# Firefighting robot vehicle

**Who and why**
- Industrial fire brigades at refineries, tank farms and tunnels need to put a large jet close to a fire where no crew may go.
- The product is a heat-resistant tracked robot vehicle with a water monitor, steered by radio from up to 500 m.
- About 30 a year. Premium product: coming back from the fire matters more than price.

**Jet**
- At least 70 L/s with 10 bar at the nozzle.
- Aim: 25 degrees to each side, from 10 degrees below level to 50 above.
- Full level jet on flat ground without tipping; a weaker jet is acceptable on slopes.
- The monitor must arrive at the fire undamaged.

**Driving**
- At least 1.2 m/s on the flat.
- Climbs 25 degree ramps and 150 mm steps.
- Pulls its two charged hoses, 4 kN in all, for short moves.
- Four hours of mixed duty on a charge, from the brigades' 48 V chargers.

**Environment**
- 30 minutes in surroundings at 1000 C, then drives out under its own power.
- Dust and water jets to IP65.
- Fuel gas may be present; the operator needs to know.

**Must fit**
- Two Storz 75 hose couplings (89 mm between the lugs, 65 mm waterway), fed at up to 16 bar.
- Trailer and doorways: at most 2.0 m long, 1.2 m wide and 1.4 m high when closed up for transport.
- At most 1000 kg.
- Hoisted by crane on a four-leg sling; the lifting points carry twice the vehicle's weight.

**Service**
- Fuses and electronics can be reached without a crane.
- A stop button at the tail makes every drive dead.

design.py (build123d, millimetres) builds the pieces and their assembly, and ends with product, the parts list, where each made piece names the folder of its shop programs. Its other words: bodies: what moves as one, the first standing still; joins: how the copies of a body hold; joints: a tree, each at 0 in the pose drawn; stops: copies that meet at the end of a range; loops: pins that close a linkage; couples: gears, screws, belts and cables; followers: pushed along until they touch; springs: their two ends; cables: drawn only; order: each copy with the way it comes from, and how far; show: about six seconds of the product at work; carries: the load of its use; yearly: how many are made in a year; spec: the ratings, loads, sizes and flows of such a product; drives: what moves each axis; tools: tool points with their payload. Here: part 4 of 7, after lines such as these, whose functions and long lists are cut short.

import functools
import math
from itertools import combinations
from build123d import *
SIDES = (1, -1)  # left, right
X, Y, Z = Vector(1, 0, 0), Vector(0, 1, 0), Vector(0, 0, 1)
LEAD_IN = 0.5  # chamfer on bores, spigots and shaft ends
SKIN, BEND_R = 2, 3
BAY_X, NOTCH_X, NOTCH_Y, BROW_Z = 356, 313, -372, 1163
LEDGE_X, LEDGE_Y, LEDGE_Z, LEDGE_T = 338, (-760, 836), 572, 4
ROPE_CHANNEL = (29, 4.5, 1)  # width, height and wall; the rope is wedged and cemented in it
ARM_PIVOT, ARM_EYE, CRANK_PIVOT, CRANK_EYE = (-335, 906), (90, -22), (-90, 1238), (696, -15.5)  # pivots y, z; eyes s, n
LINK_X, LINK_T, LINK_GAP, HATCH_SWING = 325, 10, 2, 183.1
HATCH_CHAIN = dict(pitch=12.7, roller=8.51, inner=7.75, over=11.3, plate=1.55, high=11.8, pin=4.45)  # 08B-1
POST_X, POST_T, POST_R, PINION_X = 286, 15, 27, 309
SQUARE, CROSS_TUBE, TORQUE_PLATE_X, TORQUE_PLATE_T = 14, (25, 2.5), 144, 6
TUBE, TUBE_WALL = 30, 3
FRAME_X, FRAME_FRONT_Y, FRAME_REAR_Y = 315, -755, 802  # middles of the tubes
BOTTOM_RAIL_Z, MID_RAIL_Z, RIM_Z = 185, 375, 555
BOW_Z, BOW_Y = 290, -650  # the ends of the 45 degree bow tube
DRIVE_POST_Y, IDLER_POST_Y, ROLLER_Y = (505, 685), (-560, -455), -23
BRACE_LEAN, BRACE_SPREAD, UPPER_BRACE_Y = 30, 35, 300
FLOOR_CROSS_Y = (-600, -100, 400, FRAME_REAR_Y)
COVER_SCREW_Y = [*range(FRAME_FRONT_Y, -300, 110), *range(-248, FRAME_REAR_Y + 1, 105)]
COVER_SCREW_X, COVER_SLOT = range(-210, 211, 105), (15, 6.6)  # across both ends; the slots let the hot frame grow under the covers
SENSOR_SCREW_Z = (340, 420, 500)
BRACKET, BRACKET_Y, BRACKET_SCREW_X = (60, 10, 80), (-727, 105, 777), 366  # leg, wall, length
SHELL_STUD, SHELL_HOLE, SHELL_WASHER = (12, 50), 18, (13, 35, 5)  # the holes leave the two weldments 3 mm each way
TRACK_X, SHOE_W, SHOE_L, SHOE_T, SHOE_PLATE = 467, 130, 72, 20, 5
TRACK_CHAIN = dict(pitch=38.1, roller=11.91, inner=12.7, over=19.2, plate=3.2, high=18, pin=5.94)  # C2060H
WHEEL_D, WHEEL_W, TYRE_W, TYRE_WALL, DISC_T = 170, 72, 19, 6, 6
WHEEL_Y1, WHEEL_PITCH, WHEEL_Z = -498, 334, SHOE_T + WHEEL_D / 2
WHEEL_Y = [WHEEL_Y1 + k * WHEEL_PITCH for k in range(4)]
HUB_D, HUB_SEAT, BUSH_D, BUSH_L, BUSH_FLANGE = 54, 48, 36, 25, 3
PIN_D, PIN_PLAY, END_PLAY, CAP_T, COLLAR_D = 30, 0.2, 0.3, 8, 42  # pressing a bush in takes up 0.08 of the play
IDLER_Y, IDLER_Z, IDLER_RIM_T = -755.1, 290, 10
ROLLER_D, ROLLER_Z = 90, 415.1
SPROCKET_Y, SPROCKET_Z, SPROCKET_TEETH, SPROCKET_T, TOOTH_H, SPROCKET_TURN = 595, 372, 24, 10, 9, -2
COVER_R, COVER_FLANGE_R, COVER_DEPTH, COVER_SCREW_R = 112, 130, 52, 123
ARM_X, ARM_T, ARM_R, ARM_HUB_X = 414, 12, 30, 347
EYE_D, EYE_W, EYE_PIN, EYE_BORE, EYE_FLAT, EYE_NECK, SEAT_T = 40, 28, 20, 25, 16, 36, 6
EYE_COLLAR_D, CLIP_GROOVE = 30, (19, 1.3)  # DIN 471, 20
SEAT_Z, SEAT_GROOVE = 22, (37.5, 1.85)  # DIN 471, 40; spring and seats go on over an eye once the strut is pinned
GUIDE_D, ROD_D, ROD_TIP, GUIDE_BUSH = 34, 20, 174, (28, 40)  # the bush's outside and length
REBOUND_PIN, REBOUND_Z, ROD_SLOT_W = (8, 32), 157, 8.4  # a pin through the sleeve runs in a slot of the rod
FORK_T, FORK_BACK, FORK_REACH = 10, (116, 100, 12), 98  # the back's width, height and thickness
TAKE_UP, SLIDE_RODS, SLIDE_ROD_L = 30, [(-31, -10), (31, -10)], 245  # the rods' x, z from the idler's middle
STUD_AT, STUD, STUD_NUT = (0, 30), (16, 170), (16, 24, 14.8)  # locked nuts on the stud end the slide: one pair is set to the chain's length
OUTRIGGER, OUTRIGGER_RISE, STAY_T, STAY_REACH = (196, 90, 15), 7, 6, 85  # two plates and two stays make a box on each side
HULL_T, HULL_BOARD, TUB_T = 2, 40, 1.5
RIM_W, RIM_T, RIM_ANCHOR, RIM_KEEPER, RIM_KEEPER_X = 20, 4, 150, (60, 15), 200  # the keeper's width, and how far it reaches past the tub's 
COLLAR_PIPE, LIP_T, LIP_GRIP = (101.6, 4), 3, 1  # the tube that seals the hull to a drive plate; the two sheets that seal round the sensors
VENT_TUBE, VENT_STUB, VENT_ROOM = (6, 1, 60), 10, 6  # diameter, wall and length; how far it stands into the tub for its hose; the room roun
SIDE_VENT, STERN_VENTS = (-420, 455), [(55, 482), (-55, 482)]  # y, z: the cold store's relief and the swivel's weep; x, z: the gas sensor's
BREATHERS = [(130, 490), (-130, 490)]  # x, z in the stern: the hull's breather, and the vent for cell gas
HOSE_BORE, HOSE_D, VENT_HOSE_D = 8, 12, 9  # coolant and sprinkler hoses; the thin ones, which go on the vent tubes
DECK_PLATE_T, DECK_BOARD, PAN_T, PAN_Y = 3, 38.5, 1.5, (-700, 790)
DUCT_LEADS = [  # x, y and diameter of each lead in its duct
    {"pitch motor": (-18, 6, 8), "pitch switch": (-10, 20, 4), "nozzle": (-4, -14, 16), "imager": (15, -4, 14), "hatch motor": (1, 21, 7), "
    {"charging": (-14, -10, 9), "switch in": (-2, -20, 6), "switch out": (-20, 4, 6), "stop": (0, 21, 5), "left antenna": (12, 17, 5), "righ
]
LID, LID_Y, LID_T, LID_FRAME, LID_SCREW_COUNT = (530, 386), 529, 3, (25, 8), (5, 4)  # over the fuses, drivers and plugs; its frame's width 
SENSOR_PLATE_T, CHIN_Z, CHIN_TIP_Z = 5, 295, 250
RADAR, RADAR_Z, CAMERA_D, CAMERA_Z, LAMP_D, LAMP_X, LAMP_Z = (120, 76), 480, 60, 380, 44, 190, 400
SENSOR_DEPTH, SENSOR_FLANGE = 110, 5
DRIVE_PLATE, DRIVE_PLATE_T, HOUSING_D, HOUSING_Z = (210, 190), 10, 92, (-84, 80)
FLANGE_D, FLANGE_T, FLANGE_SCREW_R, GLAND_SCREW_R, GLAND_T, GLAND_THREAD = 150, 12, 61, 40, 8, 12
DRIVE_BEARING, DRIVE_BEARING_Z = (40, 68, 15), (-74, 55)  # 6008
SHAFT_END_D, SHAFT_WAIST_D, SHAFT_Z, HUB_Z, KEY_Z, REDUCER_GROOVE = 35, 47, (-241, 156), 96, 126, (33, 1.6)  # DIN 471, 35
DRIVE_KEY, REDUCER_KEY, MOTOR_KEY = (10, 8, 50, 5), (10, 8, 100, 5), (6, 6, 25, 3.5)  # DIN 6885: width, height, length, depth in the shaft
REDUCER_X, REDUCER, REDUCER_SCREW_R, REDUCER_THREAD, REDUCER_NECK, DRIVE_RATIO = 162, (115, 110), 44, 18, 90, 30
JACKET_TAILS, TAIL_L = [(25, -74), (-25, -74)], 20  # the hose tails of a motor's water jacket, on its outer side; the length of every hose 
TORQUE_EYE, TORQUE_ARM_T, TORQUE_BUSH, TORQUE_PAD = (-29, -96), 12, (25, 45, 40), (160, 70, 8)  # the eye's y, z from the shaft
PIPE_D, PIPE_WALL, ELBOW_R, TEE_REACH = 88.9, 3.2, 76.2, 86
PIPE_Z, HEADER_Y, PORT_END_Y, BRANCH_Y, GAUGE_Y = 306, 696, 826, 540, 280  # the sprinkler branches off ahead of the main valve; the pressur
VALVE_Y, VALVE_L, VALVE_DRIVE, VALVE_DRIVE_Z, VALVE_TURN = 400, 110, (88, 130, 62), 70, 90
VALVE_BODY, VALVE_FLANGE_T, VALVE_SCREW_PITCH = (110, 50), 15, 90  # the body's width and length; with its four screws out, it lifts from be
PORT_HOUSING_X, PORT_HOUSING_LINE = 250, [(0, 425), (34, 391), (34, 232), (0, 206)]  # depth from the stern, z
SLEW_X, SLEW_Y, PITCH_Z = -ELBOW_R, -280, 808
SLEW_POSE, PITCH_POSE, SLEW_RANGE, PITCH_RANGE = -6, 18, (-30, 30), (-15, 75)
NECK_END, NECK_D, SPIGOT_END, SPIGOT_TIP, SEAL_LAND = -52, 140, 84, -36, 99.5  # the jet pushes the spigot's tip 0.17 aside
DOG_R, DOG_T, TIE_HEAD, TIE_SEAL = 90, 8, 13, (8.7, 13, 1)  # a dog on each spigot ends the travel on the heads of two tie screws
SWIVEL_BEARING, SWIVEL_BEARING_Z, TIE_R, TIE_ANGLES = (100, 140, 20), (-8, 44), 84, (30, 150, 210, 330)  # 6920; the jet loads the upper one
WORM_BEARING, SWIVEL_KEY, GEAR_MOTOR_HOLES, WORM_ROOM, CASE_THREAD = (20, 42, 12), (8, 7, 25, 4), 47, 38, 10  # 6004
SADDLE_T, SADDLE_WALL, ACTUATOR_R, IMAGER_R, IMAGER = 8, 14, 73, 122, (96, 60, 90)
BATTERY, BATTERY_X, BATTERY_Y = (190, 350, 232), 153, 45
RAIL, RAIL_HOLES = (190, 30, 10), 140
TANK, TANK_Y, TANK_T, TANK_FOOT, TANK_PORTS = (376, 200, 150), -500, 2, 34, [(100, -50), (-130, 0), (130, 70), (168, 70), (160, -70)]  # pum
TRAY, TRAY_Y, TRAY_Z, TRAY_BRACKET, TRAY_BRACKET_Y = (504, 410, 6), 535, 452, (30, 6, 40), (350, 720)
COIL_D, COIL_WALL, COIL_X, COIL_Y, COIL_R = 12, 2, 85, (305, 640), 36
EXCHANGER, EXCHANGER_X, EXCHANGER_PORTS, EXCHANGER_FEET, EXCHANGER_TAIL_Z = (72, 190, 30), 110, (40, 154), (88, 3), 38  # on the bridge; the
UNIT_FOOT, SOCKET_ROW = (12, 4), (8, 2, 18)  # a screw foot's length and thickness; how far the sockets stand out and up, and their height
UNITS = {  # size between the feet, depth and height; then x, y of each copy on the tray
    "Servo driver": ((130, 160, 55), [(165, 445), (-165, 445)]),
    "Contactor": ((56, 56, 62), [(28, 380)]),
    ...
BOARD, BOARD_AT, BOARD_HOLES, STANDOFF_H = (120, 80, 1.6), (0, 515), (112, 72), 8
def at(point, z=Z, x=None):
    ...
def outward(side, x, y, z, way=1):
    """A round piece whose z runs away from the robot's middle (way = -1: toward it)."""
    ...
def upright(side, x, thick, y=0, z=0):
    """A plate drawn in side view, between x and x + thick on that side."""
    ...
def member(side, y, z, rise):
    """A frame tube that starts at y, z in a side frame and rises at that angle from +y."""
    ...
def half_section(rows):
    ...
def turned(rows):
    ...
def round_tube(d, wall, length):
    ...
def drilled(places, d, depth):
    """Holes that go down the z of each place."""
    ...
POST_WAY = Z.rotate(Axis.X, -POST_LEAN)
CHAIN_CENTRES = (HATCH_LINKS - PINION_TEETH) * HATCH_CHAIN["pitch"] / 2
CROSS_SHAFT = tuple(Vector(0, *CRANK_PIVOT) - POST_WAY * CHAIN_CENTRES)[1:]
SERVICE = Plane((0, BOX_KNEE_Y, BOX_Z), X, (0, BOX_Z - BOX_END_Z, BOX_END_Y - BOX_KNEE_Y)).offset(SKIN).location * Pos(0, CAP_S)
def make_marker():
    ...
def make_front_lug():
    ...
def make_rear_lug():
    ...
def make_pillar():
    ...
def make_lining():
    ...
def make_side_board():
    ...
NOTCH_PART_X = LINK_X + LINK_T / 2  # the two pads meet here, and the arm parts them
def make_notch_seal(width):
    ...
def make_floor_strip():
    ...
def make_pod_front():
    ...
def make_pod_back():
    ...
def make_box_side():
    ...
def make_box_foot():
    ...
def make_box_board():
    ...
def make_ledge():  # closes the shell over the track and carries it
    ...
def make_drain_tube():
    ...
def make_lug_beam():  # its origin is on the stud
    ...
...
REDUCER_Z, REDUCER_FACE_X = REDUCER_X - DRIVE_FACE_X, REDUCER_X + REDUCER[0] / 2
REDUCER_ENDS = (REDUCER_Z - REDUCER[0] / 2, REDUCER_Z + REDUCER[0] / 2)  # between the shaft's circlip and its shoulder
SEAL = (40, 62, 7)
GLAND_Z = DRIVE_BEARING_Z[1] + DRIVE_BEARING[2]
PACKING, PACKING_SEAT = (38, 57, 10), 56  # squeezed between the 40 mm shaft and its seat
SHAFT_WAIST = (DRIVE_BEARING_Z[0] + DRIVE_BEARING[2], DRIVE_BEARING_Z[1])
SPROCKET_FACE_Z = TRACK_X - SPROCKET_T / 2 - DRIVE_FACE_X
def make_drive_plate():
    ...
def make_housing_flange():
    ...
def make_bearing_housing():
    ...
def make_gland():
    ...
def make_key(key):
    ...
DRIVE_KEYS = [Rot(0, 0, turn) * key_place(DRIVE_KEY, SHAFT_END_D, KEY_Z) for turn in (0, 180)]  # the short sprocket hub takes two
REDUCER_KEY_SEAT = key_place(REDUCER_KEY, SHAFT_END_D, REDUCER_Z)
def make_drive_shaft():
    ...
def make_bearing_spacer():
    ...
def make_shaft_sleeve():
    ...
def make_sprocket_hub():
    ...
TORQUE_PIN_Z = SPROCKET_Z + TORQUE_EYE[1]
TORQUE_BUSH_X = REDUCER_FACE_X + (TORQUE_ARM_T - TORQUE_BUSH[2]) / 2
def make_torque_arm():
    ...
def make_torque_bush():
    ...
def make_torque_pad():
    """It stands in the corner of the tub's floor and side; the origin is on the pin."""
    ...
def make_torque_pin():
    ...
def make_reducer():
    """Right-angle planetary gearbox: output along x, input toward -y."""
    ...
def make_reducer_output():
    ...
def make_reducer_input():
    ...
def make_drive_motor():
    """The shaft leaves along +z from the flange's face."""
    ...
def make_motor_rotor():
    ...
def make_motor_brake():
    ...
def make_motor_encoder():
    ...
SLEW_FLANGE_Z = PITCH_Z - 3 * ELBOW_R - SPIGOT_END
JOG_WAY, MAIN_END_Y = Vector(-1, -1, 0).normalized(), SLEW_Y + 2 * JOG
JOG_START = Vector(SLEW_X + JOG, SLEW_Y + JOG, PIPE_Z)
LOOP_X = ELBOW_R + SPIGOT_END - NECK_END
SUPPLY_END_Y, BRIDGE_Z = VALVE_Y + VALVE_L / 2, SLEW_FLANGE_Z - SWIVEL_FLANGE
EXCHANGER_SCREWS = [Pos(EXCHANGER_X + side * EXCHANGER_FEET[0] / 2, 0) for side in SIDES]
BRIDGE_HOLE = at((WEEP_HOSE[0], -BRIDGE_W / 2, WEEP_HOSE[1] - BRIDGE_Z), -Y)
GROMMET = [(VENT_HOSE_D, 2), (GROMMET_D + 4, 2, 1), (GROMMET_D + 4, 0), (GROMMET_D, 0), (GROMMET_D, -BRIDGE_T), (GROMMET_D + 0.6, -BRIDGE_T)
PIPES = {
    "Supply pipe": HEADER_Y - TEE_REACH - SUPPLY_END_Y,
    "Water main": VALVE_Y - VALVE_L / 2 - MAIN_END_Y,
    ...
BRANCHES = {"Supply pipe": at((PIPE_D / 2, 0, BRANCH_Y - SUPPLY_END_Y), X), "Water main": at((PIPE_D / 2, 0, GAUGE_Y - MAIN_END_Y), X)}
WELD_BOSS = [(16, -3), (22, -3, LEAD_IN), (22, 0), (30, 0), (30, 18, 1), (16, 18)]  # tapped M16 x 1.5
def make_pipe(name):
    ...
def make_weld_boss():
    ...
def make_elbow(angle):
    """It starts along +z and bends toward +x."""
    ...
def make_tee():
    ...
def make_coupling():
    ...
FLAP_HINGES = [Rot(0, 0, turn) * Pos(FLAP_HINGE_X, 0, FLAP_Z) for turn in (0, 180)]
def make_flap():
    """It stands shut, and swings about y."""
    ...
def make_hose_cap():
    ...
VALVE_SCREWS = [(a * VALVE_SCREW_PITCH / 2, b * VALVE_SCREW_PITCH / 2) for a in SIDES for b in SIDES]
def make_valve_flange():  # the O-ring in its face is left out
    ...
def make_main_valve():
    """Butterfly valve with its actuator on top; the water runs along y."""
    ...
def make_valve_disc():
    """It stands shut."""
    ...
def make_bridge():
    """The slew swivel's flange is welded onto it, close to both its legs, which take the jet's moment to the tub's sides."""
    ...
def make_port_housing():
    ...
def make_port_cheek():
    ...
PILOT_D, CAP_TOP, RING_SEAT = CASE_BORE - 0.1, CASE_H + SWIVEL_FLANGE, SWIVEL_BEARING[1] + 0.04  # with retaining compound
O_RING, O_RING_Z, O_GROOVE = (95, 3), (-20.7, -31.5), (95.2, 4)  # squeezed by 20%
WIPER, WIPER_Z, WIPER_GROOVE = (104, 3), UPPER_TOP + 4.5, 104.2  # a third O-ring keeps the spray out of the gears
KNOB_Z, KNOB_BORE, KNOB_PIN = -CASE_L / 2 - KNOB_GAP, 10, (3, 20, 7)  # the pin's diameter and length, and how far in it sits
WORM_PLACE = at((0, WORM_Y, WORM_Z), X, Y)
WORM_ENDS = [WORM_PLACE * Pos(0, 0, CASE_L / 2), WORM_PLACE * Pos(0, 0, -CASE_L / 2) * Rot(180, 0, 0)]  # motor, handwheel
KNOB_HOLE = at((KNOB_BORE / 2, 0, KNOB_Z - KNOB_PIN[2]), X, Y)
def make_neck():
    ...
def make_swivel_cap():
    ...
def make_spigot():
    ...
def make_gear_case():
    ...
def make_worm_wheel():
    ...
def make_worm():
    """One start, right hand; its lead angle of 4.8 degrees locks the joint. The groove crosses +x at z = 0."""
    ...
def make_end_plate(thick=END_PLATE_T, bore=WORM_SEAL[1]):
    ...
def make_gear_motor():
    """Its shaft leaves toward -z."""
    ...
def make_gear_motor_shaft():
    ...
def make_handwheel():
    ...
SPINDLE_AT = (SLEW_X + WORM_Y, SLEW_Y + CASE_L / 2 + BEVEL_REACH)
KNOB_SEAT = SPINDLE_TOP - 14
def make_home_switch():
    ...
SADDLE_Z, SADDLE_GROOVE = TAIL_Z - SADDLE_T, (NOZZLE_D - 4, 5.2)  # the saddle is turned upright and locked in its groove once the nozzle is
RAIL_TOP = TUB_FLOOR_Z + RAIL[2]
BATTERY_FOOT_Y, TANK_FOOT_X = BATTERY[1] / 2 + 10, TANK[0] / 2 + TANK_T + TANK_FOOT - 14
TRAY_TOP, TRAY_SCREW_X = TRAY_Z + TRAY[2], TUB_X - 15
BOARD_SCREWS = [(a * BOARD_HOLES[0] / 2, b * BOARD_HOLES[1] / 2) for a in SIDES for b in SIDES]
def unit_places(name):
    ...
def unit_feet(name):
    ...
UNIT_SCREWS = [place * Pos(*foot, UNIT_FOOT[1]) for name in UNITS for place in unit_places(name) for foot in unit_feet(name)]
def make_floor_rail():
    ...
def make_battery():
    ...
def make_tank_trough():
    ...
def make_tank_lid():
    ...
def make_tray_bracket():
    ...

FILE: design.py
def make_tray():
    """The cold plate that carries the electronics."""
    with BuildPart() as piece:
        with BuildSketch():
            with Locations((0, TRAY_Y)):
                RectangleRounded(*TRAY[:2], 6)
            with Locations([(x, TRAY_Y + TRAY[1] / 2) for x, _ in STERN_VENTS]):
                Circle(VENT_STUB + 2, mode=Mode.SUBTRACT)
            with Locations([(side * TRAY_SCREW_X, y) for side in SIDES for y in TRAY_BRACKET_Y]):
                Circle(3.3, mode=Mode.SUBTRACT)
            with Locations([(p.position.X, p.position.Y) for p in UNIT_SCREWS]):
                Circle(2.5, mode=Mode.SUBTRACT)
            with Locations(BOARD_AT), Locations(BOARD_SCREWS):
                Circle(1.5, mode=Mode.SUBTRACT)
        extrude(amount=TRAY[2])
    return piece.part


def make_cooling_tube():
    with BuildPart() as piece:
        with BuildLine() as way:
            FilletPolyline([(COIL_X, COIL_Y[0]), (COIL_X, COIL_Y[1]), (-COIL_X, COIL_Y[1]), (-COIL_X, COIL_Y[0])], radius=COIL_R)
        with BuildSketch(Plane((COIL_X, COIL_Y[0], 0), z_dir=Y)):
            Circle(COIL_D / 2)
            Circle(COIL_D / 2 - COIL_WALL, mode=Mode.SUBTRACT)
        sweep(path=way.line)
    return piece.part


# The coolant runs from front to rear on the inner side, and the sprinkler's water the other way on the outer side.
EXCHANGER_TAILS = [at((x * EXCHANGER_PORTS[0] / 2, y * EXCHANGER_PORTS[1] / 2, EXCHANGER_TAIL_Z), X if x > 0 else y * Y) * Pos(0, 0, HOSE_BORE + TAIL_L) for x, y in ((-1, -1), (-1, 1), (1, 1), (1, -1))]


def make_exchanger():
    with BuildPart() as piece:
        with BuildSketch():
            RectangleRounded(EXCHANGER_FEET[0] + 12, 30, 4)
            with GridLocations(EXCHANGER_FEET[0], 0, 2, 1):
                Circle(2.75, mode=Mode.SUBTRACT)
        extrude(amount=EXCHANGER_FEET[1])
        with BuildSketch():
            RectangleRounded(*EXCHANGER[:2], 14)
        extrude(amount=EXCHANGER[2])
        with BuildSketch(), GridLocations(*EXCHANGER_PORTS, 2, 2):
            Circle(HOSE_BORE)
        extrude(amount=EXCHANGER_TAIL_Z + HOSE_BORE)
        add(drilled(EXCHANGER_TAILS, HOSE_BORE, HOSE_BORE + TAIL_L))
    return piece.part


def make_unit(name):
    across, along, high = UNITS[name][0]
    with BuildPart() as piece:
        with BuildSketch():
            RectangleRounded(across + 2 * UNIT_FOOT[0], along, 3)
            with Locations(unit_feet(name)):
                Circle(2.75, mode=Mode.SUBTRACT)
        extrude(amount=UNIT_FOOT[1])
        with BuildSketch():
            RectangleRounded(across, along, 3)
        extrude(amount=high)
        with Locations((0, 0, high - SOCKET_ROW[2] / 2 + SOCKET_ROW[1])), GridLocations(0, along, 1, 2):
            Box(0.8 * across, 2 * SOCKET_ROW[0], SOCKET_ROW[2])  # a row of keyed sockets at each end
    return piece.part


def make_power_board():
    with BuildPart() as piece:
        with BuildSketch():
            Rectangle(*BOARD[:2])
            with Locations(BOARD_SCREWS):
                Circle(1.6, mode=Mode.SUBTRACT)
        extrude(amount=BOARD[2])
    return piece.part


def make_round_sensor(d):
    """Heat-proof barrel with a quartz window; z = 0 is the back of its flange."""
    with BuildPart() as piece:
        revolve(half_section([(0, -SENSOR_DEPTH), (d, -SENSOR_DEPTH, 2), (d, 0), (d + 32, 0), (d + 32, SENSOR_FLANGE, 1), (d - 8, SENSOR_FLANGE), (d - 12, 1), (0, 1)]), Axis.Z)
        add(drilled([Pos(*p, SENSOR_FLANGE) for p in sensor_screws(d)], 5.5, SENSOR_FLANGE), mode=Mode.SUBTRACT)
    return piece.part


def make_radar():
    with BuildPart() as piece:
        with BuildSketch():
            RectangleRounded(RADAR[0] + 34, RADAR[1] + 10, 8)
            with Locations(RADAR_SCREWS):
                Circle(2.75, mode=Mode.SUBTRACT)
        extrude(amount=SENSOR_FLANGE)
        with BuildSketch():
            RectangleRounded(*RADAR, 6)
        extrude(amount=-SENSOR_DEPTH)
        with BuildSketch(Plane.XY.offset(SENSOR_FLANGE)):
            RectangleRounded(RADAR[0] - 10, RADAR[1] - 10, 4)
        extrude(amount=-2, mode=Mode.SUBTRACT)
    return piece.part


# ================================================================ standard parts

SOCKET = {3: 2.5, 4: 3, 5: 4, 6: 5, 8: 6, 10: 8}


def socket_screw(head, d, length, key):
    """The head's rows, a shank toward -z, and a hexagon socket."""
    top = head[-1][1]
    with BuildPart() as piece:
        revolve(half_section([(0, -length), (d, -length, min(0.12 * d, 0.6)), *head, (0, top)]), Axis.Z)
        with BuildSketch(Plane.XY.offset(top)):
            RegularPolygon(key / 2, 6, major_radius=False)
        extrude(amount=-0.35 * d, mode=Mode.SUBTRACT)
    return piece.part


def make_cap_screw(d, length):  # ISO 4762
    head = {3: 5.5, 4: 7, 5: 8.5, 6: 10, 8: 13, 10: 16}[d]
    return socket_screw([(d, 0), (head, 0), (head, d, d / 10)], d, length, SOCKET[d])


def make_button_screw(d, length):  # ISO 7380
    head = {5: 9.5, 6: 10.5}[d]
    return socket_screw([(d, 0), (head, 0), (head, 0.08 * d), (0.86 * head, 0.28 * d), (0.52 * head, 0.55 * d)], d, length, d - 2)


def make_countersunk_screw(d, length):  # ISO 10642
    return socket_screw([(d, -0.62 * d), (2.24 * d, 0)], d, length, {6: 4, 10: 6}[d])


SHOULDER_L = LINK_T + 2.2


def make_shoulder_screw():  # z = 0 where the shoulder seats
    return socket_screw([(10, 0), (11.97, 0), (11.97, SHOULDER_L), (18, SHOULDER_L), (18, SHOULDER_L + 9, 0.8)], 10, 10, 6)


def make_set_screw():  # ISO 4026 M5 x 16
    return socket_screw([(5, 0)], 5, 16, 2.5)


def make_thumb_screw():
    return turned([(0, -40), (6, -40, LEAD_IN), (6, 0), (24, 0, 1), (24, 6, 1), (0, 6)])


def make_stud(d, length):
    return turned([(0, -length), (d, -length, 0.6), (d, 0), (0, 0)])


def make_nut(d, flats, high):
    with BuildPart() as piece:
        with BuildSketch():
            RegularPolygon(flats / 2, 6, major_radius=False)
            Circle(d / 2, mode=Mode.SUBTRACT)
        extrude(amount=high)
    return piece.part


def make_dowel(d, length):
    return turned([(0, 0), (d, 0, 0.3), (d, length, 0.3), (0, length)])


def make_standoff():
    with BuildPart() as piece:
        with BuildSketch():
            RegularPolygon(2.75, 6, major_radius=False)
        extrude(amount=STANDOFF_H)
        Cylinder(1.5, 6, align=(Align.CENTER, Align.CENTER, Align.MAX))
        add(drilled([Pos(0, 0, STANDOFF_H)], 3, 6), mode=Mode.SUBTRACT)
    return piece.part


def make_ring(bore, outside, high):
    return round_tube(outside, (outside - bore) / 2, high)


def make_circlip(groove, thick, back, lug, gap):  # DIN 471, as it sits in its groove
    with BuildPart() as piece:
        with BuildSketch():
            with Locations((0, 0.2 * back)):
                Circle(groove / 2 + 0.8 * back)
            Rectangle(gap + 1.8 * lug, groove, align=(Align.CENTER, Align.MAX))
            Circle(groove / 2 + lug, mode=Mode.INTERSECT)
            Circle(groove / 2, mode=Mode.SUBTRACT)
            Rectangle(gap, groove, align=(Align.CENTER, Align.MAX), mode=Mode.SUBTRACT)
        extrude(amount=thick)
    return piece.part


def make_inner_ring(bearing):
    bore, outside, wide = bearing
    return make_ring(bore, round(bore + 0.32 * (outside - bore)), wide)


def make_outer_ring(bearing):
    """With the balls and shields."""
    bore, outside, wide = bearing
    inside, land = round(bore + 0.32 * (outside - bore)) + 0.1, outside - 0.3 * (outside - bore)
    return turned([(inside, 0.3), (land, 0.3), (land, 0), (outside, 0, 0.3), (outside, wide, 0.3), (land, wide), (land, wide - 0.3), (inside, wide - 0.3)])


def make_shaft_seal(size=SEAL):
    bore, outside, wide = size
    return turned([(bore + 3, 0), (outside, 0, 0.7), (outside, wide, 0.7), (outside - 6, wide), (outside - 6, 2), (bore + 5, 2), (bore + 5, wide - 0.5), (bore + 3, wide - 0.5), (bore, wide - 2), (bore + 3, 2)])


def make_o_ring(size):
    with BuildPart() as piece:
        Torus(sum(size) / 2, size[1] / 2)
    return piece.part


def make_tailed(rows, tip, d=HOSE_BORE):
    """A round unit with a hose tail in its side."""
    with BuildPart() as piece:
        revolve(half_section(rows), Axis.Z)
        add(drilled([tip], d, tip.position.X))
    return piece.part


# Fittings and switches: z = 0 is the face that seats, with the threaded neck below
PUMP = [(0, -TANK[2] - 8), (10, -TANK[2] - 8), (10, -14), (16, -14), (16, 0), (64, 0, 3), (64, 30), (52, 30), (52, 78, 3), (0, 78)]
VALVE = [(0, -14), (16, -14), (16, 0), (34, 0, 2), (34, 30), (40, 30), (40, 65, 3), (0, 65)]
RELIEF_VALVE = [(0, -14), (16, -14), (16, 0), (24, 0, 1), (24, 42, 2), (0, 42)]
PUMP_TAIL, VALVE_TAIL, RELIEF_TAIL = (at((reach, 0, z), X) for reach, z in ((32 + TAIL_L, 15), (17 + TAIL_L, 15), (12 + TAIL_L / 2, 31.5)))  # the tips of their outlets
PRESSURE_SENSOR = [(0, -14), (16, -14), (16, 0), (27, 0), (27, 10, 1), (22, 10), (22, 45, 1), (0, 45)]
BREATHER = [(11, -14), (16, -14), (16, 0), (24, 0), (24, 6), (30, 6), (30, 20, 3), (0, 20), (0, 12), (11, 12)]
WEEP_NIPPLE = [(2.5, -6), (5, -6), (5, 0), (8, 0), (8, 5), (VENT_TUBE[0], 5), (VENT_TUBE[0], 15), (2.5, 15)]
HOSE_TAIL = [(6, -14), (16, -14), (16, 0), (24, 0), (24, 10), (HOSE_BORE, 10), (HOSE_BORE, 10 + TAIL_L), (6, 10 + TAIL_L)]
DIP_TAIL = [(6, -TANK[2] - 14), (HOSE_BORE, -TANK[2] - 14), (HOSE_BORE, -14), *HOSE_TAIL[1:]]  # it ends 4 mm over the tank's floor
TUBE_FITTING = [(COIL_D, -15), (18, -15, 1), (18, 10, 1), *HOSE_TAIL[-3:], (6, 0), (COIL_D, 0)]
SPRINKLER_HEAD = [(0, -8 - TAIL_L), (HOSE_BORE, -8 - TAIL_L), (HOSE_BORE, -8), (16, -8), (16, 0), (24, 0), (24, 10), (16, 22), (6, 22), (4, 16), (0, 16)]
SERVICE_SOCKET = [(0, -40), (18, -40), (18, -12), (20, -12), (20, 0), (32, 0), (32, 6), (26, 6), (26, 20, 1), (18, 20), (18, 8), (0, 8)]
COOLANT_COUPLING = [(0, -40), (HOSE_BORE, -40), (HOSE_BORE, TAIL_L - 40), (18, TAIL_L - 40), *SERVICE_SOCKET[2:]]
MAIN_SWITCH = [(0, -40), (18, -40), (18, -12), (20, -12), (20, 0), (36, 0), (36, 6), (14, 6), (14, 12), (30, 14), (30, 22, 2), (0, 22)]
STOP_BUTTON = [(0, -47), (21, -47), (21, -13), (22, -13), (22, 0), (29.5, 0), (29.5, 11), (20, 11), (20, 20), (40, 22), (40, 33), (30, 39), (0, 39)]
ANTENNA = [(0, -18), (16, -18), (16, 0), (36, 0), (36, 5), (16, 14), (9, 14), (9, 110, 2), (0, 110)]


# ================================================================ where everything sits; left copies come first

def over(z):
    """Turned over, with its origin at that z."""
    return Pos(0, 0, z) * Rot(180, 0, 0)


STATIONS = [(side, k) for side in SIDES for k in range(4)]
LOW_BAY_Z, HIGH_BAY_Z = BOTTOM_RAIL_Z + TUBE / 2, MID_RAIL_Z + TUBE / 2
BRACE_FEET = [(PIVOT_Y[k] + lean * BRACE_SPREAD, lean) for k, lean in ((1, -1), (1, 1), (2, -1), (2, 1), (3, -1))]
CROSS_TUBES = [(y, BOTTOM_RAIL_Z) for y in FLOOR_CROSS_Y] + [(FRAME_FRONT_Y, BOW_Z + 25)]
END_RAIL_Y = (FRAME_FRONT_Y, FRAME_REAR_Y)
PIVOTS = [outward(side, 0, PIVOT_Y[k], BOTTOM_RAIL_Z) for side, k in STATIONS]
WHEELS = [outward(side, 0, WHEEL_Y[k], WHEEL_Z) for side, k in STATIONS] + [outward(side, 0, IDLER_Y, IDLER_Z) for side in SIDES]
ROLLERS = [outward(side, 0, ROLLER_Y, ROLLER_Z) for side in SIDES]
STRUT_PINS = [outward(side, FRAME_FACE_X, *STRUT_HEAD[k]) for side, k in STATIONS] + [outward(side, ARM_X, *STRUT_FOOT[k], -1) for side, k in STATIONS]
STRUTS = [strut_place(side, k) for side, k in STATIONS]
FRONT_STRUTS, REAR_STRUTS = ([place for place, (_, k) in zip(STRUTS, STATIONS) if (k == 3) == last] for last in (False, True))
STRUT_ENDS = [place * end for place in STRUTS for end in (Pos(), over(STRUT_L))]
DRIVES = [outward(side, DRIVE_FACE_X, SPROCKET_Y, SPROCKET_Z) for side in SIDES]
SPROCKETS = [place * Pos(0, 0, SPROCKET_FACE_Z) * Rot(0, 0, side * SPROCKET_TURN) for side, place in zip(SIDES, DRIVES)]
MOTORS = [at((side * REDUCER_X, SPROCKET_Y - REDUCER_NECK, SPROCKET_Z), Y, -side * Z) for side in SIDES]
REDUCERS = [Pos(side * REDUCER_X, SPROCKET_Y, SPROCKET_Z) for side in SIDES]
TORQUE_EYES = [outward(side, TORQUE_BUSH_X, SPROCKET_Y + TORQUE_EYE[0], TORQUE_PIN_Z) for side in SIDES]
CAP_SEATS = [(WHEELS[:8], JOURNAL_END_X), (WHEELS[8:], FORK_X[1] + FORK_T), (ROLLERS, JOURNAL_END_X), (DRIVES, SHAFT_Z[1]), (PIVOTS, FRAME_FACE_X + PIVOT_PIN[-1][1])]
AXLE_ENDS = [place * Pos(0, 0, z) for places, z in CAP_SEATS for place in places]
TRACKS = [upright(1, side * TRACK_X, 0) for side in SIDES]
FORKS = [at((side * TRACK_X, FORK_BACK_Y, IDLER_Z), Y, -X) for side in SIDES]  # z runs back along the slide, y up
OUTRIGGERS = [at((side * TRACK_X, y + side * OUTRIGGER[2] / 2, IDLER_Z), -side * Y, side * X) for side in SIDES for y in IDLER_POST_Y]
STAYS = [Pos(side * (FRAME_FACE_X + STAY_REACH / 2), sum(IDLER_POST_Y) / 2, IDLER_Z + OUTRIGGER_RISE + z) for side in SIDES for z in (-OUTRIGGER[1] / 2, OUTRIGGER[1] / 2 - STAY_T)]
COVER_NUTS = [Pos(side * FRAME_X, y, RIM_Z) for side in SIDES for y in COVER_SCREW_Y]
END_NUTS = [Pos(x, y, RIM_Z) for y in END_RAIL_Y for x in COVER_SCREW_X]
SENSOR_NUTS = [at((side * FRAME_X, FRAME_FRONT_Y - TUBE / 2, z), -Y, X) for side in SIDES for z in SENSOR_SCREW_Z]
BRACKETS = [at((side * FRAME_FACE_X, y - side * BRACKET[2] / 2, LEDGE_Z), side * Y, side * X) for side in SIDES for y in BRACKET_Y]
TRAY_BRACKETS = [at((side * TUB_X, y + side * TRAY_BRACKET[2] / 2, TRAY_Z), -side * Y, -side * X) for side in SIDES for y in TRAY_BRACKET_Y]
BATTERIES = [Pos(side * BATTERY_X, BATTERY_Y, RAIL_TOP) for side in SIDES]
TANK_PLACE = Pos(0, TANK_Y, RAIL_TOP)
RAILS = [place * Pos(0, way * BATTERY_FOOT_Y) for place in BATTERIES for way in SIDES] + [TANK_PLACE * Pos(side * TANK_FOOT_X, 0) * Rot(0, 0, 90) for side in SIDES]

WATER_MAIN, SUPPLY_PIPE, MAIN_VALVE = at((0, MAIN_END_Y, PIPE_Z), Y, Z), at((0, SUPPLY_END_Y, PIPE_Z), Y, Z), Pos(0, VALVE_Y, PIPE_Z)
VALVE_FLANGES = [MAIN_VALVE * at((0, way * VALVE_BODY[1] / 2, 0), way * Y, X) for way in (-1, 1)]
PIPE_BOSSES = [SUPPLY_PIPE * BRANCHES["Supply pipe"], WATER_MAIN * BRANCHES["Water main"]]
BOSSES = PIPE_BOSSES + [TANK_PLACE * Pos(*p, TANK[2] + TANK_T) for p in TANK_PORTS] + [at((x, HULL_REAR_Y, z), Y, X) for x, z in BREATHERS] + [Pos(*SPINDLE_AT, PAN_TOP)]
BOSS_TOPS = [place * Pos(0, 0, WELD_BOSS[-1][1]) for place in BOSSES]
SPRINKLER_VALVE, PUMP_PLACE, RELIEF_PLACE = (at(BOSS_TOPS[k].position, Z, outlet) for k, outlet in ((0, -X - Y), (2, Y), (6, X)))
BRIDGE = Pos(0, SLEW_Y, BRIDGE_Z)
TUBE_FITTINGS = [at((side * COIL_X, COIL_Y[0], TRAY_Z - COIL_D / 2), -Y, X) for side in SIDES]
VENTS = [outward(side, TUB_X - VENT_STUB, *SIDE_VENT) for side in SIDES] + [at((x, HULL_REAR_Y - HULL_WALL - VENT_STUB, z), Y, X) for x, z in STERN_VENTS]
PORTS = [at((side * PORT_X, PORT_END_Y, PIPE_Z), Y, X) for side in SIDES]
FLAPS = [port * hinge for port in PORTS for hinge in FLAP_HINGES]
SENSORS = [at((x, SENSOR_FACE_Y, z), -Y, X) for x, z, _ in ROUND_SENSORS]
RADAR_PLACE = at((0, SENSOR_FACE_Y, RADAR_Z), -Y, X)
SENSOR_SCREWS = [at((x, SENSOR_FACE_Y - SENSOR_FLANGE, z), -Y, X) for x, z in SENSOR_HOLES]
SERVICE_SEATS = [SERVICE * Pos(*p, -SKIN) for p in SERVICE_PORTS]
PINIONS = [post_place(side, POST_X, 0) * Rot(90 - 90 * side, 0, 0) for side in SIDES]
LOWER_PINIONS = [place * Pos(-CHAIN_CENTRES, 0) * Rot(0, 0, 180) for place in PINIONS]
CROSS_TUBE_PLACE = at((0, *CROSS_SHAFT), POST_WAY, X)
HATCH_DRIVE = upright(1, TORQUE_PLATE_X, 0, *CROSS_SHAFT)
LINK_PINS = [place for side in SIDES for place in (outward(side, LINK_X, *ARM_TIP), outward(side, LINK_X, *CRANK_TIP), outward(side, LINK_X + LINK_T, *ARM_PIVOT, -1))]

SLEW = Pos(SLEW_X, SLEW_Y, PITCH_Z) * Rot(0, 0, SLEW_POSE)
PITCH = SLEW * Rot(-PITCH_POSE, 0, 0)
NOZZLE = PITCH * at((0, 0, 0), -Y, X)
SWIVELS = [at((SLEW_X, SLEW_Y, SLEW_FLANGE_Z), Z, -Y), SLEW * at((LOOP_X + NECK_END, 0, 0), -X, Z)]
WORM_SEATS = [swivel * end for swivel in SWIVELS for end in WORM_ENDS]
DOGS = [swivel * Pos(0, 0, CAP_TOP + 2) * Rot(0, 0, middle + pose - sum(travel) / 2) for swivel, middle, pose, travel in zip(SWIVELS, (270, 90), (SLEW_POSE, PITCH_POSE), (SLEW_RANGE, PITCH_RANGE))]
KNOBS = [BOSS_TOPS[-1] * Pos(0, 0, KNOB_SEAT) * Rot(0, 0, 90), SWIVELS[1] * WORM_PLACE * over(KNOB_Z)]
KNOB_PINS = [swivel * WORM_PLACE * KNOB_HOLE * Pos(0, 0, -(KNOB_BORE + KNOB_PIN[1]) / 2) for swivel in SWIVELS] + [KNOBS[0] * at((-KNOB_PIN[1] / 2, 0, KNOB_PIN[2]), X)]
ELBOWS = [
    *[at((side * TEE_REACH, HEADER_Y, PIPE_Z), side * X, Y) for side in SIDES],
    at(JOG_START, JOG_WAY, Z),
    SLEW * at((0, 0, -3 * ELBOW_R), Z, X),
    SLEW * at((LOOP_X, 0, -2 * ELBOW_R), X, Z),
    SLEW * at((LOOP_X + ELBOW_R, 0, -ELBOW_R), Z, -X),
    PITCH * at((ELBOW_R, 0, 0), -X, -Y),
]
ACTUATOR = NOZZLE * Pos(-ACTUATOR_R, 0, SADDLE_Z)

if __name__ == "__main__":
    tube = {name: make_frame_tube(name) for name in TUBES}
    pipe = {name: make_pipe(name) for name in PIPES}
    unit = {name: make_unit(name) for name in UNITS}
    screw, button = functools.cache(make_cap_screw), functools.cache(make_button_screw)
    bracket, outrigger, drive_plate, shell_stud, shell_nut = make_shell_bracket(), make_outrigger(), make_drive_plate(), make_stud(*SHELL_STUD), make_nut(12, 18, 10.8)
    stay, weld_nut, hull_collar, cap_sleeve, shaft_socket = make_stay(), make_weld_nut(), make_hull_collar(), make_cap_sleeve(), make_shaft_socket()
    wiper, set_screw, knob_pin, tie_seal = make_o_ring(WIPER), make_set_screw(), make_dowel(*KNOB_PIN[:2]), make_ring(*TIE_SEAL)
    port_cheek, vent_tube, vent_collar, sensor_lip, shell_washer, lug_beam = make_port_cheek(), make_vent_tube(), make_vent_collar(), make_sensor_lip(), make_ring(*SHELL_WASHER), make_lug_beam()
    box_foot, box_board, ledge_felt, hatch_stop, lug_base = make_box_foot(), make_box_board(), make_ledge_felt(), make_hatch_stop(), make_lug_base()
    pivot_pin, roller_pin, wheel_axle, idler_axle = (make_tapped_axle(rows) for rows in (PIVOT_PIN, ROLLER_PIN, WHEEL_AXLE, IDLER_AXLE))
    head_pin, foot_pin, eye_bush, strut_clip = make_strut_pin(HEAD_PIN), make_strut_pin(FOOT_PIN), make_eye_bush(), make_circlip(CLIP_GROOVE[0], 1.2, 2.6, 4, 3.6)
    arm, arm_hub, bush, axle_cap, axle_screw = make_arm(), make_arm_hub(), make_bush(), make_axle_cap(), make_countersunk_screw(10, 25)
    strut_rod, strut_sleeve, spring_seat, spring = make_strut_rod(), make_strut_sleeve(), make_spring_seat(), make_spring()
    guide_bush, rebound_pin, seat_clip, pivot_plate = make_plain_bush(ROD_D, *GUIDE_BUSH), make_dowel(*REBOUND_PIN), make_circlip(SEAT_GROOVE[0], 1.75, 4.4, 6, 5), make_pivot_plate()
    wheel_hub, wheel_disc, tyre, idler_rim, roller = make_wheel_hub(), make_wheel_disc(), make_tyre(), make_idler_disc(), make_roller()
    fork_leg, outer_fork_leg, fork_back, stud, stud_nut = make_fork_leg(), make_outer_fork_leg(), make_fork_back(), make_stud(*STUD), make_nut(*STUD_NUT)
    slide_rod, slide_bush, take_up_spring = make_slide_rod(), make_plain_bush(PIN_D, BUSH_D, OUTRIGGER[2]), make_take_up_spring()
    pivot_bush, pivot_cap, buffer = make_bush(PIVOT_BUSH), make_pivot_cap(), make_buffer()
    track_chain, shoe, shoe_screw = make_chain(TRACK_CHAIN, track_links(), tabs=True), make_shoe(), make_countersunk_screw(6, 12)
    housing, housing_flange, gland, drive_shaft, drive_key = make_bearing_housing(), make_housing_flange(), make_gland(), make_drive_shaft(), make_key(DRIVE_KEY)
    drive_inner, drive_outer, shaft_seal, packing, shaft_sleeve = make_inner_ring(DRIVE_BEARING), make_outer_ring(DRIVE_BEARING), make_shaft_seal(), make_ring(*PACKING), make_shaft_sleeve()
    bearing_spacer, sprocket_hub, sprocket, sprocket_cover = make_bearing_spacer(), make_sprocket_hub(), make_sprocket(), make_sprocket_cover()
    reducer, reducer_output, reducer_input, reducer_key, reducer_clip = make_reducer(), make_reducer_output(), make_reducer_input(), make_key(REDUCER_KEY), make_circlip(REDUCER_GROOVE[0], 1.5, 3.9, 5.6, 4.5)
    torque_arm, torque_bush, torque_pad, torque_pin = make_torque_arm(), make_torque_bush(), make_torque_pad(), make_torque_pin()
    motor, rotor, brake, encoder = make_drive_motor(), make_motor_rotor(), make_motor_brake(), make_motor_encoder()
    hull_side, hull_side_board, tub_side, duct = make_hull_side(), make_hull_side_board(), make_tub_side(), make_duct()
    elbow, coupling, hose_cap, weld_boss, hose_tail = make_elbow(90), make_coupling(), make_hose_cap(), make_weld_boss(), turned(HOSE_TAIL)
    rail, battery, tray_bracket, standoff, lamp = make_floor_rail(), make_battery(), make_tray_bracket(), make_standoff(), make_round_sensor(LAMP_D)
    neck, gear_case, swivel_cap, spigot, worm_wheel, swivel_key = make_neck(), make_gear_case(), make_swivel_cap(), make_spigot(), make_worm_wheel(), make_key(SWIVEL_KEY)
    swivel_inner, swivel_outer, swivel_clip, o_ring = make_inner_ring(SWIVEL_BEARING), make_outer_ring(SWIVEL_BEARING), make_circlip(96.5, 3, 9, 9.6, 9.8), make_o_ring(O_RING)
    worm, worm_inner, worm_outer, end_plate, handwheel = make_worm(), make_inner_ring(WORM_BEARING), make_outer_ring(WORM_BEARING), make_end_plate(), make_handwheel()
    gear_motor, gear_motor_shaft, home_switch = make_gear_motor(), make_gear_motor_shaft(), make_home_switch()
    ledge, lining, side_board, pillar, pod_front, pod_back, box_side = make_ledge(), make_lining(), make_side_board(), make_pillar(), make_pod_front(), make_pod_back(), make_box_side()
    front_lug, rear_lug, marker, floor_strip = make_front_lug(), make_rear_lug(), make_marker(), make_floor_strip()
    thumb_screw, coolant_coupling, antenna, antenna_nut = make_thumb_screw(), turned(COOLANT_COUPLING), turned(ANTENNA), make_nut(16, 24, 8)
    rope_seal, arm_lug, crank_lug, hatch_arm, crank, arm_boss = make_rope_seal(SIDE_ROPE_L), make_arm_lug(), make_crank_lug(), make_hatch_arm(), make_crank(), make_arm_boss()
    link_bush, link_screw, post, post_bush, washer = make_link_bush(), make_shoulder_screw(), make_hatch_post(), make_post_bush(), make_ring(6.4, 18, 1.6)
    post_boss, upper_pinion, lower_pinion, pinion_clip = make_post_boss(), make_upper_pinion(), make_lower_pinion(), make_circlip(19, 1.2, 2.6, 4, 3.6)
    side_channel, cross_channel, in_channel = make_rope_channel(SIDE_ROPE_L), make_rope_channel(CROSS_ROPE_L), Pos(0, 0, -ROPE_CHANNEL[2])
    hood_cheek, inner_pad, outer_pad = make_hood_cheek(), make_notch_seal(NOTCH_PART_X - NOTCH_X), make_notch_seal(BAY_X - NOTCH_PART_X)
    seam_gasket, drain_tube, flap, valve_flange, valve_nut, tube_fitting = make_seam_gasket(), make_drain_tube(), make_flap(), make_valve_flange(), make_nut(8, 13, 6.8), turned(TUBE_FITTING)
    hatch_chain = make_chain(HATCH_CHAIN, hatch_links())

    assembly = Compound(children=[
        *[member(side, BOW_Y, BOTTOM_RAIL_Z, 0) * tube["Bottom rail"] for side in SIDES],  # Bottom rail
        *[member(side, FRAME_FRONT_Y + TUBE / 2, MID_RAIL_Z, 0) * tube["Mid rail"] for side in SIDES],  # Mid rail
        *[member(side, FRAME_FRONT_Y - TUBE / 2, TOP_RAIL_Z, 0) * tube["Top rail"] for side in SIDES],  # Top rail
        *[member(side, FRAME_FRONT_Y, BOW_Z, -2 * BOW_MITRE) * tube["Bow tube"] for side in SIDES],  # Bow tube
        *[member(side, FRAME_FRONT_Y, BOW_Z, 90) * tube["Front post"] for side in SIDES],  # Front post
        *[member(side, y, LOW_BAY_Z, 90) * tube["Tall post"] for side in SIDES for y in (*DRIVE_POST_Y, FRAME_REAR_Y)],  # Tall post
        *[member(side, y, LOW_BAY_Z, 90) * tube["Idler post"] for side in SIDES for y in IDLER_POST_Y],  # Idler post
        *[member(side, ROLLER_Y, HIGH_BAY_Z, 90) * tube["Roller post"] for side in SIDES],  # Roller post
        *[member(side, y, LOW_BAY_Z, 90 - lean * BRACE_LEAN) * Rot(90 - 90 * lean, 0, 0) * tube["Brace"] for side in SIDES for y, lean in BRACE_FEET],  # Brace
        *[member(side, UPPER_BRACE_Y, HIGH_BAY_Z, 90 + BRACE_LEAN) * tube["Upper brace"] for side in SIDES],  # Upper brace
        *[Pos(-HULL_X, y, z) * tube["Cross tube"] for y, z in CROSS_TUBES],  # Cross tube
        *[at((-HULL_X, y, TOP_RAIL_Z), -Y, X) * tube["End rail"] for y in END_RAIL_Y],  # End rail
        *[place * bracket for place in BRACKETS],  # Shell bracket
        *[place * outrigger for place in OUTRIGGERS],  # Outrigger
        *[place * stay for place in STAYS],  # Stay
        *[place * Pos(*p) * slide_bush for place in OUTRIGGERS for p in SLIDE_RODS],  # Slide bush
        *[place * weld_nut for place in COVER_NUTS + SENSOR_NUTS + END_NUTS],  # Weld nut
        *[outward(side, HULL_X, SPROCKET_Y, SPROCKET_Z) * hull_collar for side in SIDES],  # Hull collar
        *[place * Pos(0, 0, -DRIVE_PLATE_T) * drive_plate for place in DRIVES],  # Drive plate
        *[place * Pos(0, 0, FRAME_FACE_X) * pivot_pin for place in PIVOTS],  # Pivot pin
        *[place * Pos(0, 0, FRAME_FACE_X) * pivot_plate for place in PIVOTS],  # Pivot plate
        *[place * Pos(0, 0, FRAME_FACE_X) * roller_pin for place in ROLLERS],  # Roller pin
        *[place * head_pin for place in STRUT_PINS[:8]],  # Strut head pin

        *[upright(side, ARM_X, ARM_T, PIVOT_Y[k], BOTTOM_RAIL_Z) * arm for side, k in STATIONS],  # Swing arm
        *[place * Pos(0, 0, ARM_HUB_X) * arm_hub for place in PIVOTS],  # Arm hub
        *[place * Pos(0, 0, ARM_X + ARM_T) * wheel_axle for place in WHEELS[:8]],  # Wheel axle
        *[place * foot_pin for place in STRUT_PINS[8:]],  # Strut foot pin
        *[place * strut_rod for place in STRUTS],  # Strut rod
        *[place * over(STRUT_L) * strut_sleeve for place in STRUTS],  # Strut sleeve
        *[place * Pos(0, 0, SLEEVE_MOUTH) * guide_bush for place in STRUTS],  # Guide bush
        *[place * at((-REBOUND_PIN[1] / 2, 0, REBOUND_Z), X) * rebound_pin for place in STRUTS],  # Rebound pin
        *[place * Pos(0, 0, SEAT_Z) * spring_seat for place in STRUT_ENDS],  # Spring seat
        *[place * over(SEAT_Z) * seat_clip for place in STRUT_ENDS],  # Seat circlip
        *[place * Pos(0, 0, SEAT_Z + SEAT_T) * spring for place in FRONT_STRUTS],  # Spring
        *[place * Pos(0, 0, SEAT_Z + SEAT_T) * spring for place in REAR_STRUTS],  # Rear spring
        *[place * Pos(0, 0, EYE_NECK) * buffer for place in STRUTS],  # Buffer
        *[place * Pos(0, 0, EYE_SHOULDER + (EYE_W + END_PLAY) / 2) * eye_bush for place in STRUT_PINS],  # Eye bush
        *[place * Pos(0, 0, CLIP_Z + 0.05) * strut_clip for place in STRUT_PINS],  # Strut circlip
        *[place * Pos(0, 0, TRACK_X) * wheel_hub for place in WHEELS],  # Wheel hub
        *[place * Pos(0, 0, TRACK_X + z) * wheel_disc for place in WHEELS for z in (-DISC_Z - DISC_T, DISC_Z)],  # Wheel disc
        *[place * Pos(0, 0, WHEEL_FACE_X + z) * tyre for place in WHEELS for z in (0, WHEEL_W - TYRE_W)],  # Wheel rim
        *[place * Pos(0, 0, TRACK_X - IDLER_RIM_T / 2) * idler_rim for place in WHEELS[8:]],  # Idler disc
        *[place * Pos(0, 0, TRACK_X) * roller for place in ROLLERS],  # Carrier roller
        *[place * end * bush for place in WHEELS + ROLLERS for end in (Pos(0, 0, WHEEL_FACE_X), over(WHEEL_FACE_X + WHEEL_W))],  # Bush
        *[place * end * pivot_bush for place in PIVOTS for end in (Pos(0, 0, ARM_HUB_X), over(ARM_HUB_X + ARM_HUB_L))],  # Pivot bush
        *[place * axle_cap for place in AXLE_ENDS[:-len(PIVOTS)]],  # Axle cap
        *[place * pivot_cap for place in AXLE_ENDS[-len(PIVOTS):]],  # Pivot cap
        *[place * Pos(0, 0, CAP_T - 0.1) * axle_screw for place in AXLE_ENDS],  # Axle screw
        *[upright(side, FORK_X[0], FORK_T, IDLER_Y, IDLER_Z) * fork_leg for side in SIDES],  # Fork leg
        *[upright(side, FORK_X[1], FORK_T, IDLER_Y, IDLER_Z) * outer_fork_leg for side in SIDES],  # Outer fork leg
        *[place * fork_back for place in FORKS],  # Fork back
        *[place * Pos(*p) * slide_rod for place in FORKS for p in SLIDE_RODS],  # Slide rod
        *[place * Pos(*p, FORK_BACK[2]) * take_up_spring for place in FORKS for p in SLIDE_RODS],  # Recoil spring
        *[place * Pos(0, 0, FORK_X[0]) * idler_axle for place in WHEELS[8:]],  # Idler axle
        *[place * Pos(*STUD_AT) * over(0) * stud for place in FORKS],  # Tension stud
        *[place * Pos(*STUD_AT, z) * stud_nut for place in FORKS for z in STOP_NUT_Z],  # Tension nut
        *[place * track_chain for place in TRACKS],  # Track chain
        *[place * shoe for side in SIDES for place in shoe_places(side)],  # Track shoe

        *[place * hole * Pos(0, 0, TRACK_CHAIN["plate"]) * shoe_screw for side in SIDES for place in shoe_places(side) for hole in SHOE_HOLES],  # Shoe screw

        *[place * housing for place in DRIVES],  # Bearing housing
        *[place * housing_flange for place in DRIVES],  # Housing flange
        *[place * Pos(*p, FLANGE_T) * screw(10, 25) for place in DRIVES for p in FLANGE_SCREWS],  # Flange screw
        *[place * gland for place in DRIVES],  # Gland
        *[place * Pos(*p, HOUSING_Z[1] + GLAND_T) * screw(5, 16) for place in DRIVES for p in GLAND_SCREWS],  # Gland screw
        *[place * Pos(0, 0, GLAND_Z + 2) * packing for place in DRIVES],  # Graphite packing
        *[place * Pos(0, 0, HOUSING_Z[0]) * shaft_seal for place in DRIVES],  # Shaft seal
        *[place * Pos(0, 0, z) * drive_outer for place in DRIVES for z in DRIVE_BEARING_Z],  # Drive bearing outer
        *[place * Pos(0, 0, z) * drive_inner for place in DRIVES for z in DRIVE_BEARING_Z],  # Drive bearing inner
        *[place * bearing_spacer for place in DRIVES],  # Bearing spacer
        *[place * drive_shaft for place in DRIVES],  # Drive shaft
        *[place * Pos(0, 0, SHAFT_WAIST[0] + 2) * shaft_sleeve for place in DRIVES],  # Shaft insulation
        *[place * seat * drive_key for place in DRIVES for seat in DRIVE_KEYS],  # Drive key
        *[place * REDUCER_KEY_SEAT * reducer_key for place in DRIVES],  # Reducer key
        *[place * over(REDUCER_ENDS[0] - 0.05) * reducer_clip for place in DRIVES],  # Reducer circlip
        *[place * sprocket_hub for place in DRIVES],  # Sprocket hub
        *[place * sprocket for place in SPROCKETS],  # Sprocket
        *[place * over(SPROCKET_T + COVER_DEPTH) * sprocket_cover for place in SPROCKETS],  # Sprocket cover
        *[place * Pos(*p, SPROCKET_T + COVER_T) * button(5, 12) for place in SPROCKETS for p in COVER_SCREWS],  # Sprocket cover screw
        *[upright(side, TUB_X - TORQUE_PAD[2], TORQUE_PAD[2], SPROCKET_Y + TORQUE_EYE[0], TORQUE_PIN_Z) * torque_pad for side in SIDES],  # Torque pad
        *[place * torque_pin for place in TORQUE_EYES],  # Torque pin
        *[place * torque_bush for place in TORQUE_EYES],  # Torque bush
        *[upright(side, REDUCER_FACE_X, TORQUE_ARM_T, SPROCKET_Y, SPROCKET_Z) * torque_arm for side in SIDES],  # Torque arm
        *[place * reducer for place in REDUCERS],  # Reducer
        *[place * Pos(0, 0, REDUCER_Z) * reducer_output for place in DRIVES],  # Reducer output
        *[place * reducer_input for place in MOTORS],  # Reducer input
        *[outward(side, REDUCER_FACE_X + TORQUE_ARM_T, SPROCKET_Y + y, SPROCKET_Z + z) * screw(10, 25) for side in SIDES for y, z in REDUCER_SCREWS],  # Reducer screw
        *[place * motor for place in MOTORS],  # Track motor
        *[place * rotor for place in MOTORS],  # Track motor rotor
        *[place * brake for place in MOTORS],  # Track motor brake
        *[place * encoder for place in MOTORS],  # Track motor encoder
        *[place * Pos(*p) * over(-12) * screw(8, 25) for place in MOTORS for p in MOTOR_SCREWS],  # Track motor screw

        Location() * make_hull_skin(),  # Hull skin-1
        *[upright(side, HULL_X - HULL_T, HULL_T) * hull_side for side in SIDES],  # Hull side
        Location() * make_hull_blanket(),  # Hull blanket-1
        *[upright(side, TUB_X + TUB_T, HULL_BOARD) * hull_side_board for side in SIDES],  # Hull side board
        Location() * make_tub(),  # Tub-1
        *[upright(side, TUB_X, TUB_T) * tub_side for side in SIDES],  # Tub side
        at((0, HULL_REAR_Y - HULL_T, PIPE_Z), -Y, X) * make_port_plug(),  # Port plug-1
        at((0, HULL_FRONT_Y, 0), -Y, X) * sensor_lip,  # Sensor packing-1
        at((0, HULL_FRONT_Y + HULL_WALL + LIP_T, 0), -Y, X) * sensor_lip,  # Sensor lip-1
        Pos(0, 0, HULL_TOP) * make_hull_rim(),  # Hull rim-1
        Pos(0, 0, HULL_TOP + RIM_T) * make_cover_gasket(),  # Cover gasket-1
        *[Pos(SLEW_X, SLEW_Y) * place * seam_gasket for place in (over(PAN_TOP), Pos(0, 0, RIM_Z))],  # Seam gasket
        Pos(0, 0, RIM_Z) * make_cover_plate("front"),  # Front cover plate-1
        Pos(0, 0, RIM_Z + DECK_PLATE_T) * make_cover_board("front"),  # Front cover board-1
        Pos(0, 0, RIM_Z + DECK_PLATE_T) * make_cover_pan("front"),  # Front cover pan-1
        Pos(0, 0, RIM_Z) * make_cover_plate("rear"),  # Rear cover plate-1
        Pos(0, 0, RIM_Z + DECK_PLATE_T) * make_cover_board("rear"),  # Rear cover board-1
        Pos(0, 0, RIM_Z + DECK_PLATE_T) * make_cover_pan("rear"),  # Rear cover pan-1
        *[place * Pos(0, 0, -DUCT_L) * duct for place in DUCT_TOPS],  # Cable duct
        DUCT_TOPS[0] * make_transit(DUCT_LEADS[0]),  # Turret transit-1
        DUCT_TOPS[1] * make_transit(DUCT_LEADS[1]),  # Service transit-1
        Pos(0, LID_Y, PAN_TOP) * make_lid_frame(),  # Lid frame-1
        Pos(0, LID_Y, PAN_TOP + LID_FRAME[1]) * make_lid_gasket(),  # Lid gasket-1
        Pos(0, LID_Y, LID_Z) * make_service_lid(),  # Service lid-1
        *[Pos(x, LID_Y + y, LID_Z + LID_T) * screw(6, 12) for x, y in LID_SCREWS],  # Lid screw
        *[place * Pos(0, 0, DECK_PLATE_T) * screw(6, 12) for place in COVER_NUTS + END_NUTS],  # Cover screw
        at((0, SENSOR_FACE_Y + SENSOR_PLATE_T, 0), -Y, X) * make_sensor_plate(),  # Sensor plate-1
        *[place * Pos(0, 0, SENSOR_PLATE_T) * button(6, 12) for place in SENSOR_NUTS],  # Sensor plate screw
        SENSORS[0] * make_round_sensor(CAMERA_D),  # Camera-1
        *[place * lamp for place in SENSORS[1:]],  # Lamp
        RADAR_PLACE * make_radar(),  # Radar-1
        *[place * button(5, 10) for place in SENSOR_SCREWS],  # Sensor screw

        Pos(0, HEADER_Y, PIPE_Z) * make_tee(),  # Tee-1
        *[place * elbow for place in ELBOWS],  # Elbow
        at((0, MAIN_END_Y, PIPE_Z), -Y, -X) * make_elbow(45),  # Half elbow-1
        WATER_MAIN * pipe["Water main"],  # Water main-1
        SUPPLY_PIPE * pipe["Supply pipe"],  # Supply pipe-1
        MAIN_VALVE * make_main_valve(),  # Main valve-1
        MAIN_VALVE * make_valve_disc(),  # Main valve disc-1
        *[place * valve_flange for place in VALVE_FLANGES],  # Valve flange
        *[VALVE_FLANGES[1] * Pos(*p, VALVE_FLANGE_T) * screw(8, 90) for p in VALVE_SCREWS],  # Valve screw
        *[VALVE_FLANGES[0] * Pos(*p, VALVE_FLANGE_T) * valve_nut for p in VALVE_SCREWS],  # Valve nut
        Pos(SLEW_X, SLEW_Y, PIPE_Z + ELBOW_R) * pipe["Riser"],  # Riser-1
        *[place * over(0) * pipe["Port pipe"] for place in PORTS],  # Port pipe
        *[place * coupling for place in PORTS],  # Hose coupling
        *[place * hose_cap for place in PORTS],  # Hose cap
        *[place * flap for place in FLAPS],  # Non-return flap
        Location() * make_port_housing(),  # Port housing-1
        *[upright(side, PORT_HOUSING_X, SKIN) * port_cheek for side in SIDES],  # Port cheek
        *[place * vent_tube for place in VENTS],  # Vent tube
        *[place * Pos(0, 0, VENT_STUB + HULL_WALL) * vent_collar for place in VENTS],  # Vent collar
        BRIDGE * make_bridge(),  # Bridge-1
        BRIDGE * BRIDGE_HOLE * turned(GROMMET),  # Grommet-1
        BRIDGE * Pos(EXCHANGER_X, 0) * make_exchanger(),  # Heat exchanger-1
        *[BRIDGE * place * Pos(0, 0, EXCHANGER_FEET[1]) * screw(5, 10) for place in EXCHANGER_SCREWS],  # Exchanger screw
        *[place * weld_boss for place in BOSSES],  # Weld boss
        SPRINKLER_VALVE * make_tailed(VALVE, VALVE_TAIL),  # Sprinkler valve-1
        BOSS_TOPS[1] * turned(PRESSURE_SENSOR),  # Pressure sensor-1
        PUMP_PLACE * make_tailed(PUMP, PUMP_TAIL),  # Coolant pump-1
        *[place * hose_tail for place in BOSS_TOPS[3:5]],  # Hose tail
        BOSS_TOPS[5] * turned(DIP_TAIL),  # Dip tube-1
        RELIEF_PLACE * make_tailed(RELIEF_VALVE, RELIEF_TAIL, VENT_TUBE[0]),  # Relief valve-1
        BOSS_TOPS[7] * turned(BREATHER),  # Breather-1
        BOSS_TOPS[8] * turned(BREATHER),  # Burst vent-1
        TANK_PLACE * make_tank_trough(),  # Tank trough-1
        TANK_PLACE * make_tank_lid(),  # Tank lid-1
        *[place * Pos(0, 0, -RAIL[2]) * rail for place in RAILS],  # Floor rail
        *[place * battery for place in BATTERIES],  # Battery
        *[place * Pos(way * RAIL_HOLES / 2, 0, 4) * screw(6, 12) for place in RAILS[:4] for way in SIDES],  # Battery screw
        *[place * Pos(way * RAIL_HOLES / 2, 0, TANK_T) * screw(6, 10) for place in RAILS[4:] for way in SIDES],  # Tank screw
        *[place * tray_bracket for place in TRAY_BRACKETS],  # Tray bracket
        Pos(0, 0, TRAY_Z) * make_tray(),  # Tray-1
        Pos(0, 0, TRAY_Z - COIL_D / 2) * make_cooling_tube(),  # Cooling tube-1
        *[place * tube_fitting for place in TUBE_FITTINGS],  # Tube fitting
        *[Pos(side * TRAY_SCREW_X, y, TRAY_TOP) * screw(6, 12) for side in SIDES for y in TRAY_BRACKET_Y],  # Tray screw
        *[place * unit["Servo driver"] for place in unit_places("Servo driver")],  # Servo driver
        *[place * unit["Contactor"] for place in unit_places("Contactor")],  # Contactor
        *[place * unit["Main fuse"] for place in unit_places("Main fuse")],  # Main fuse
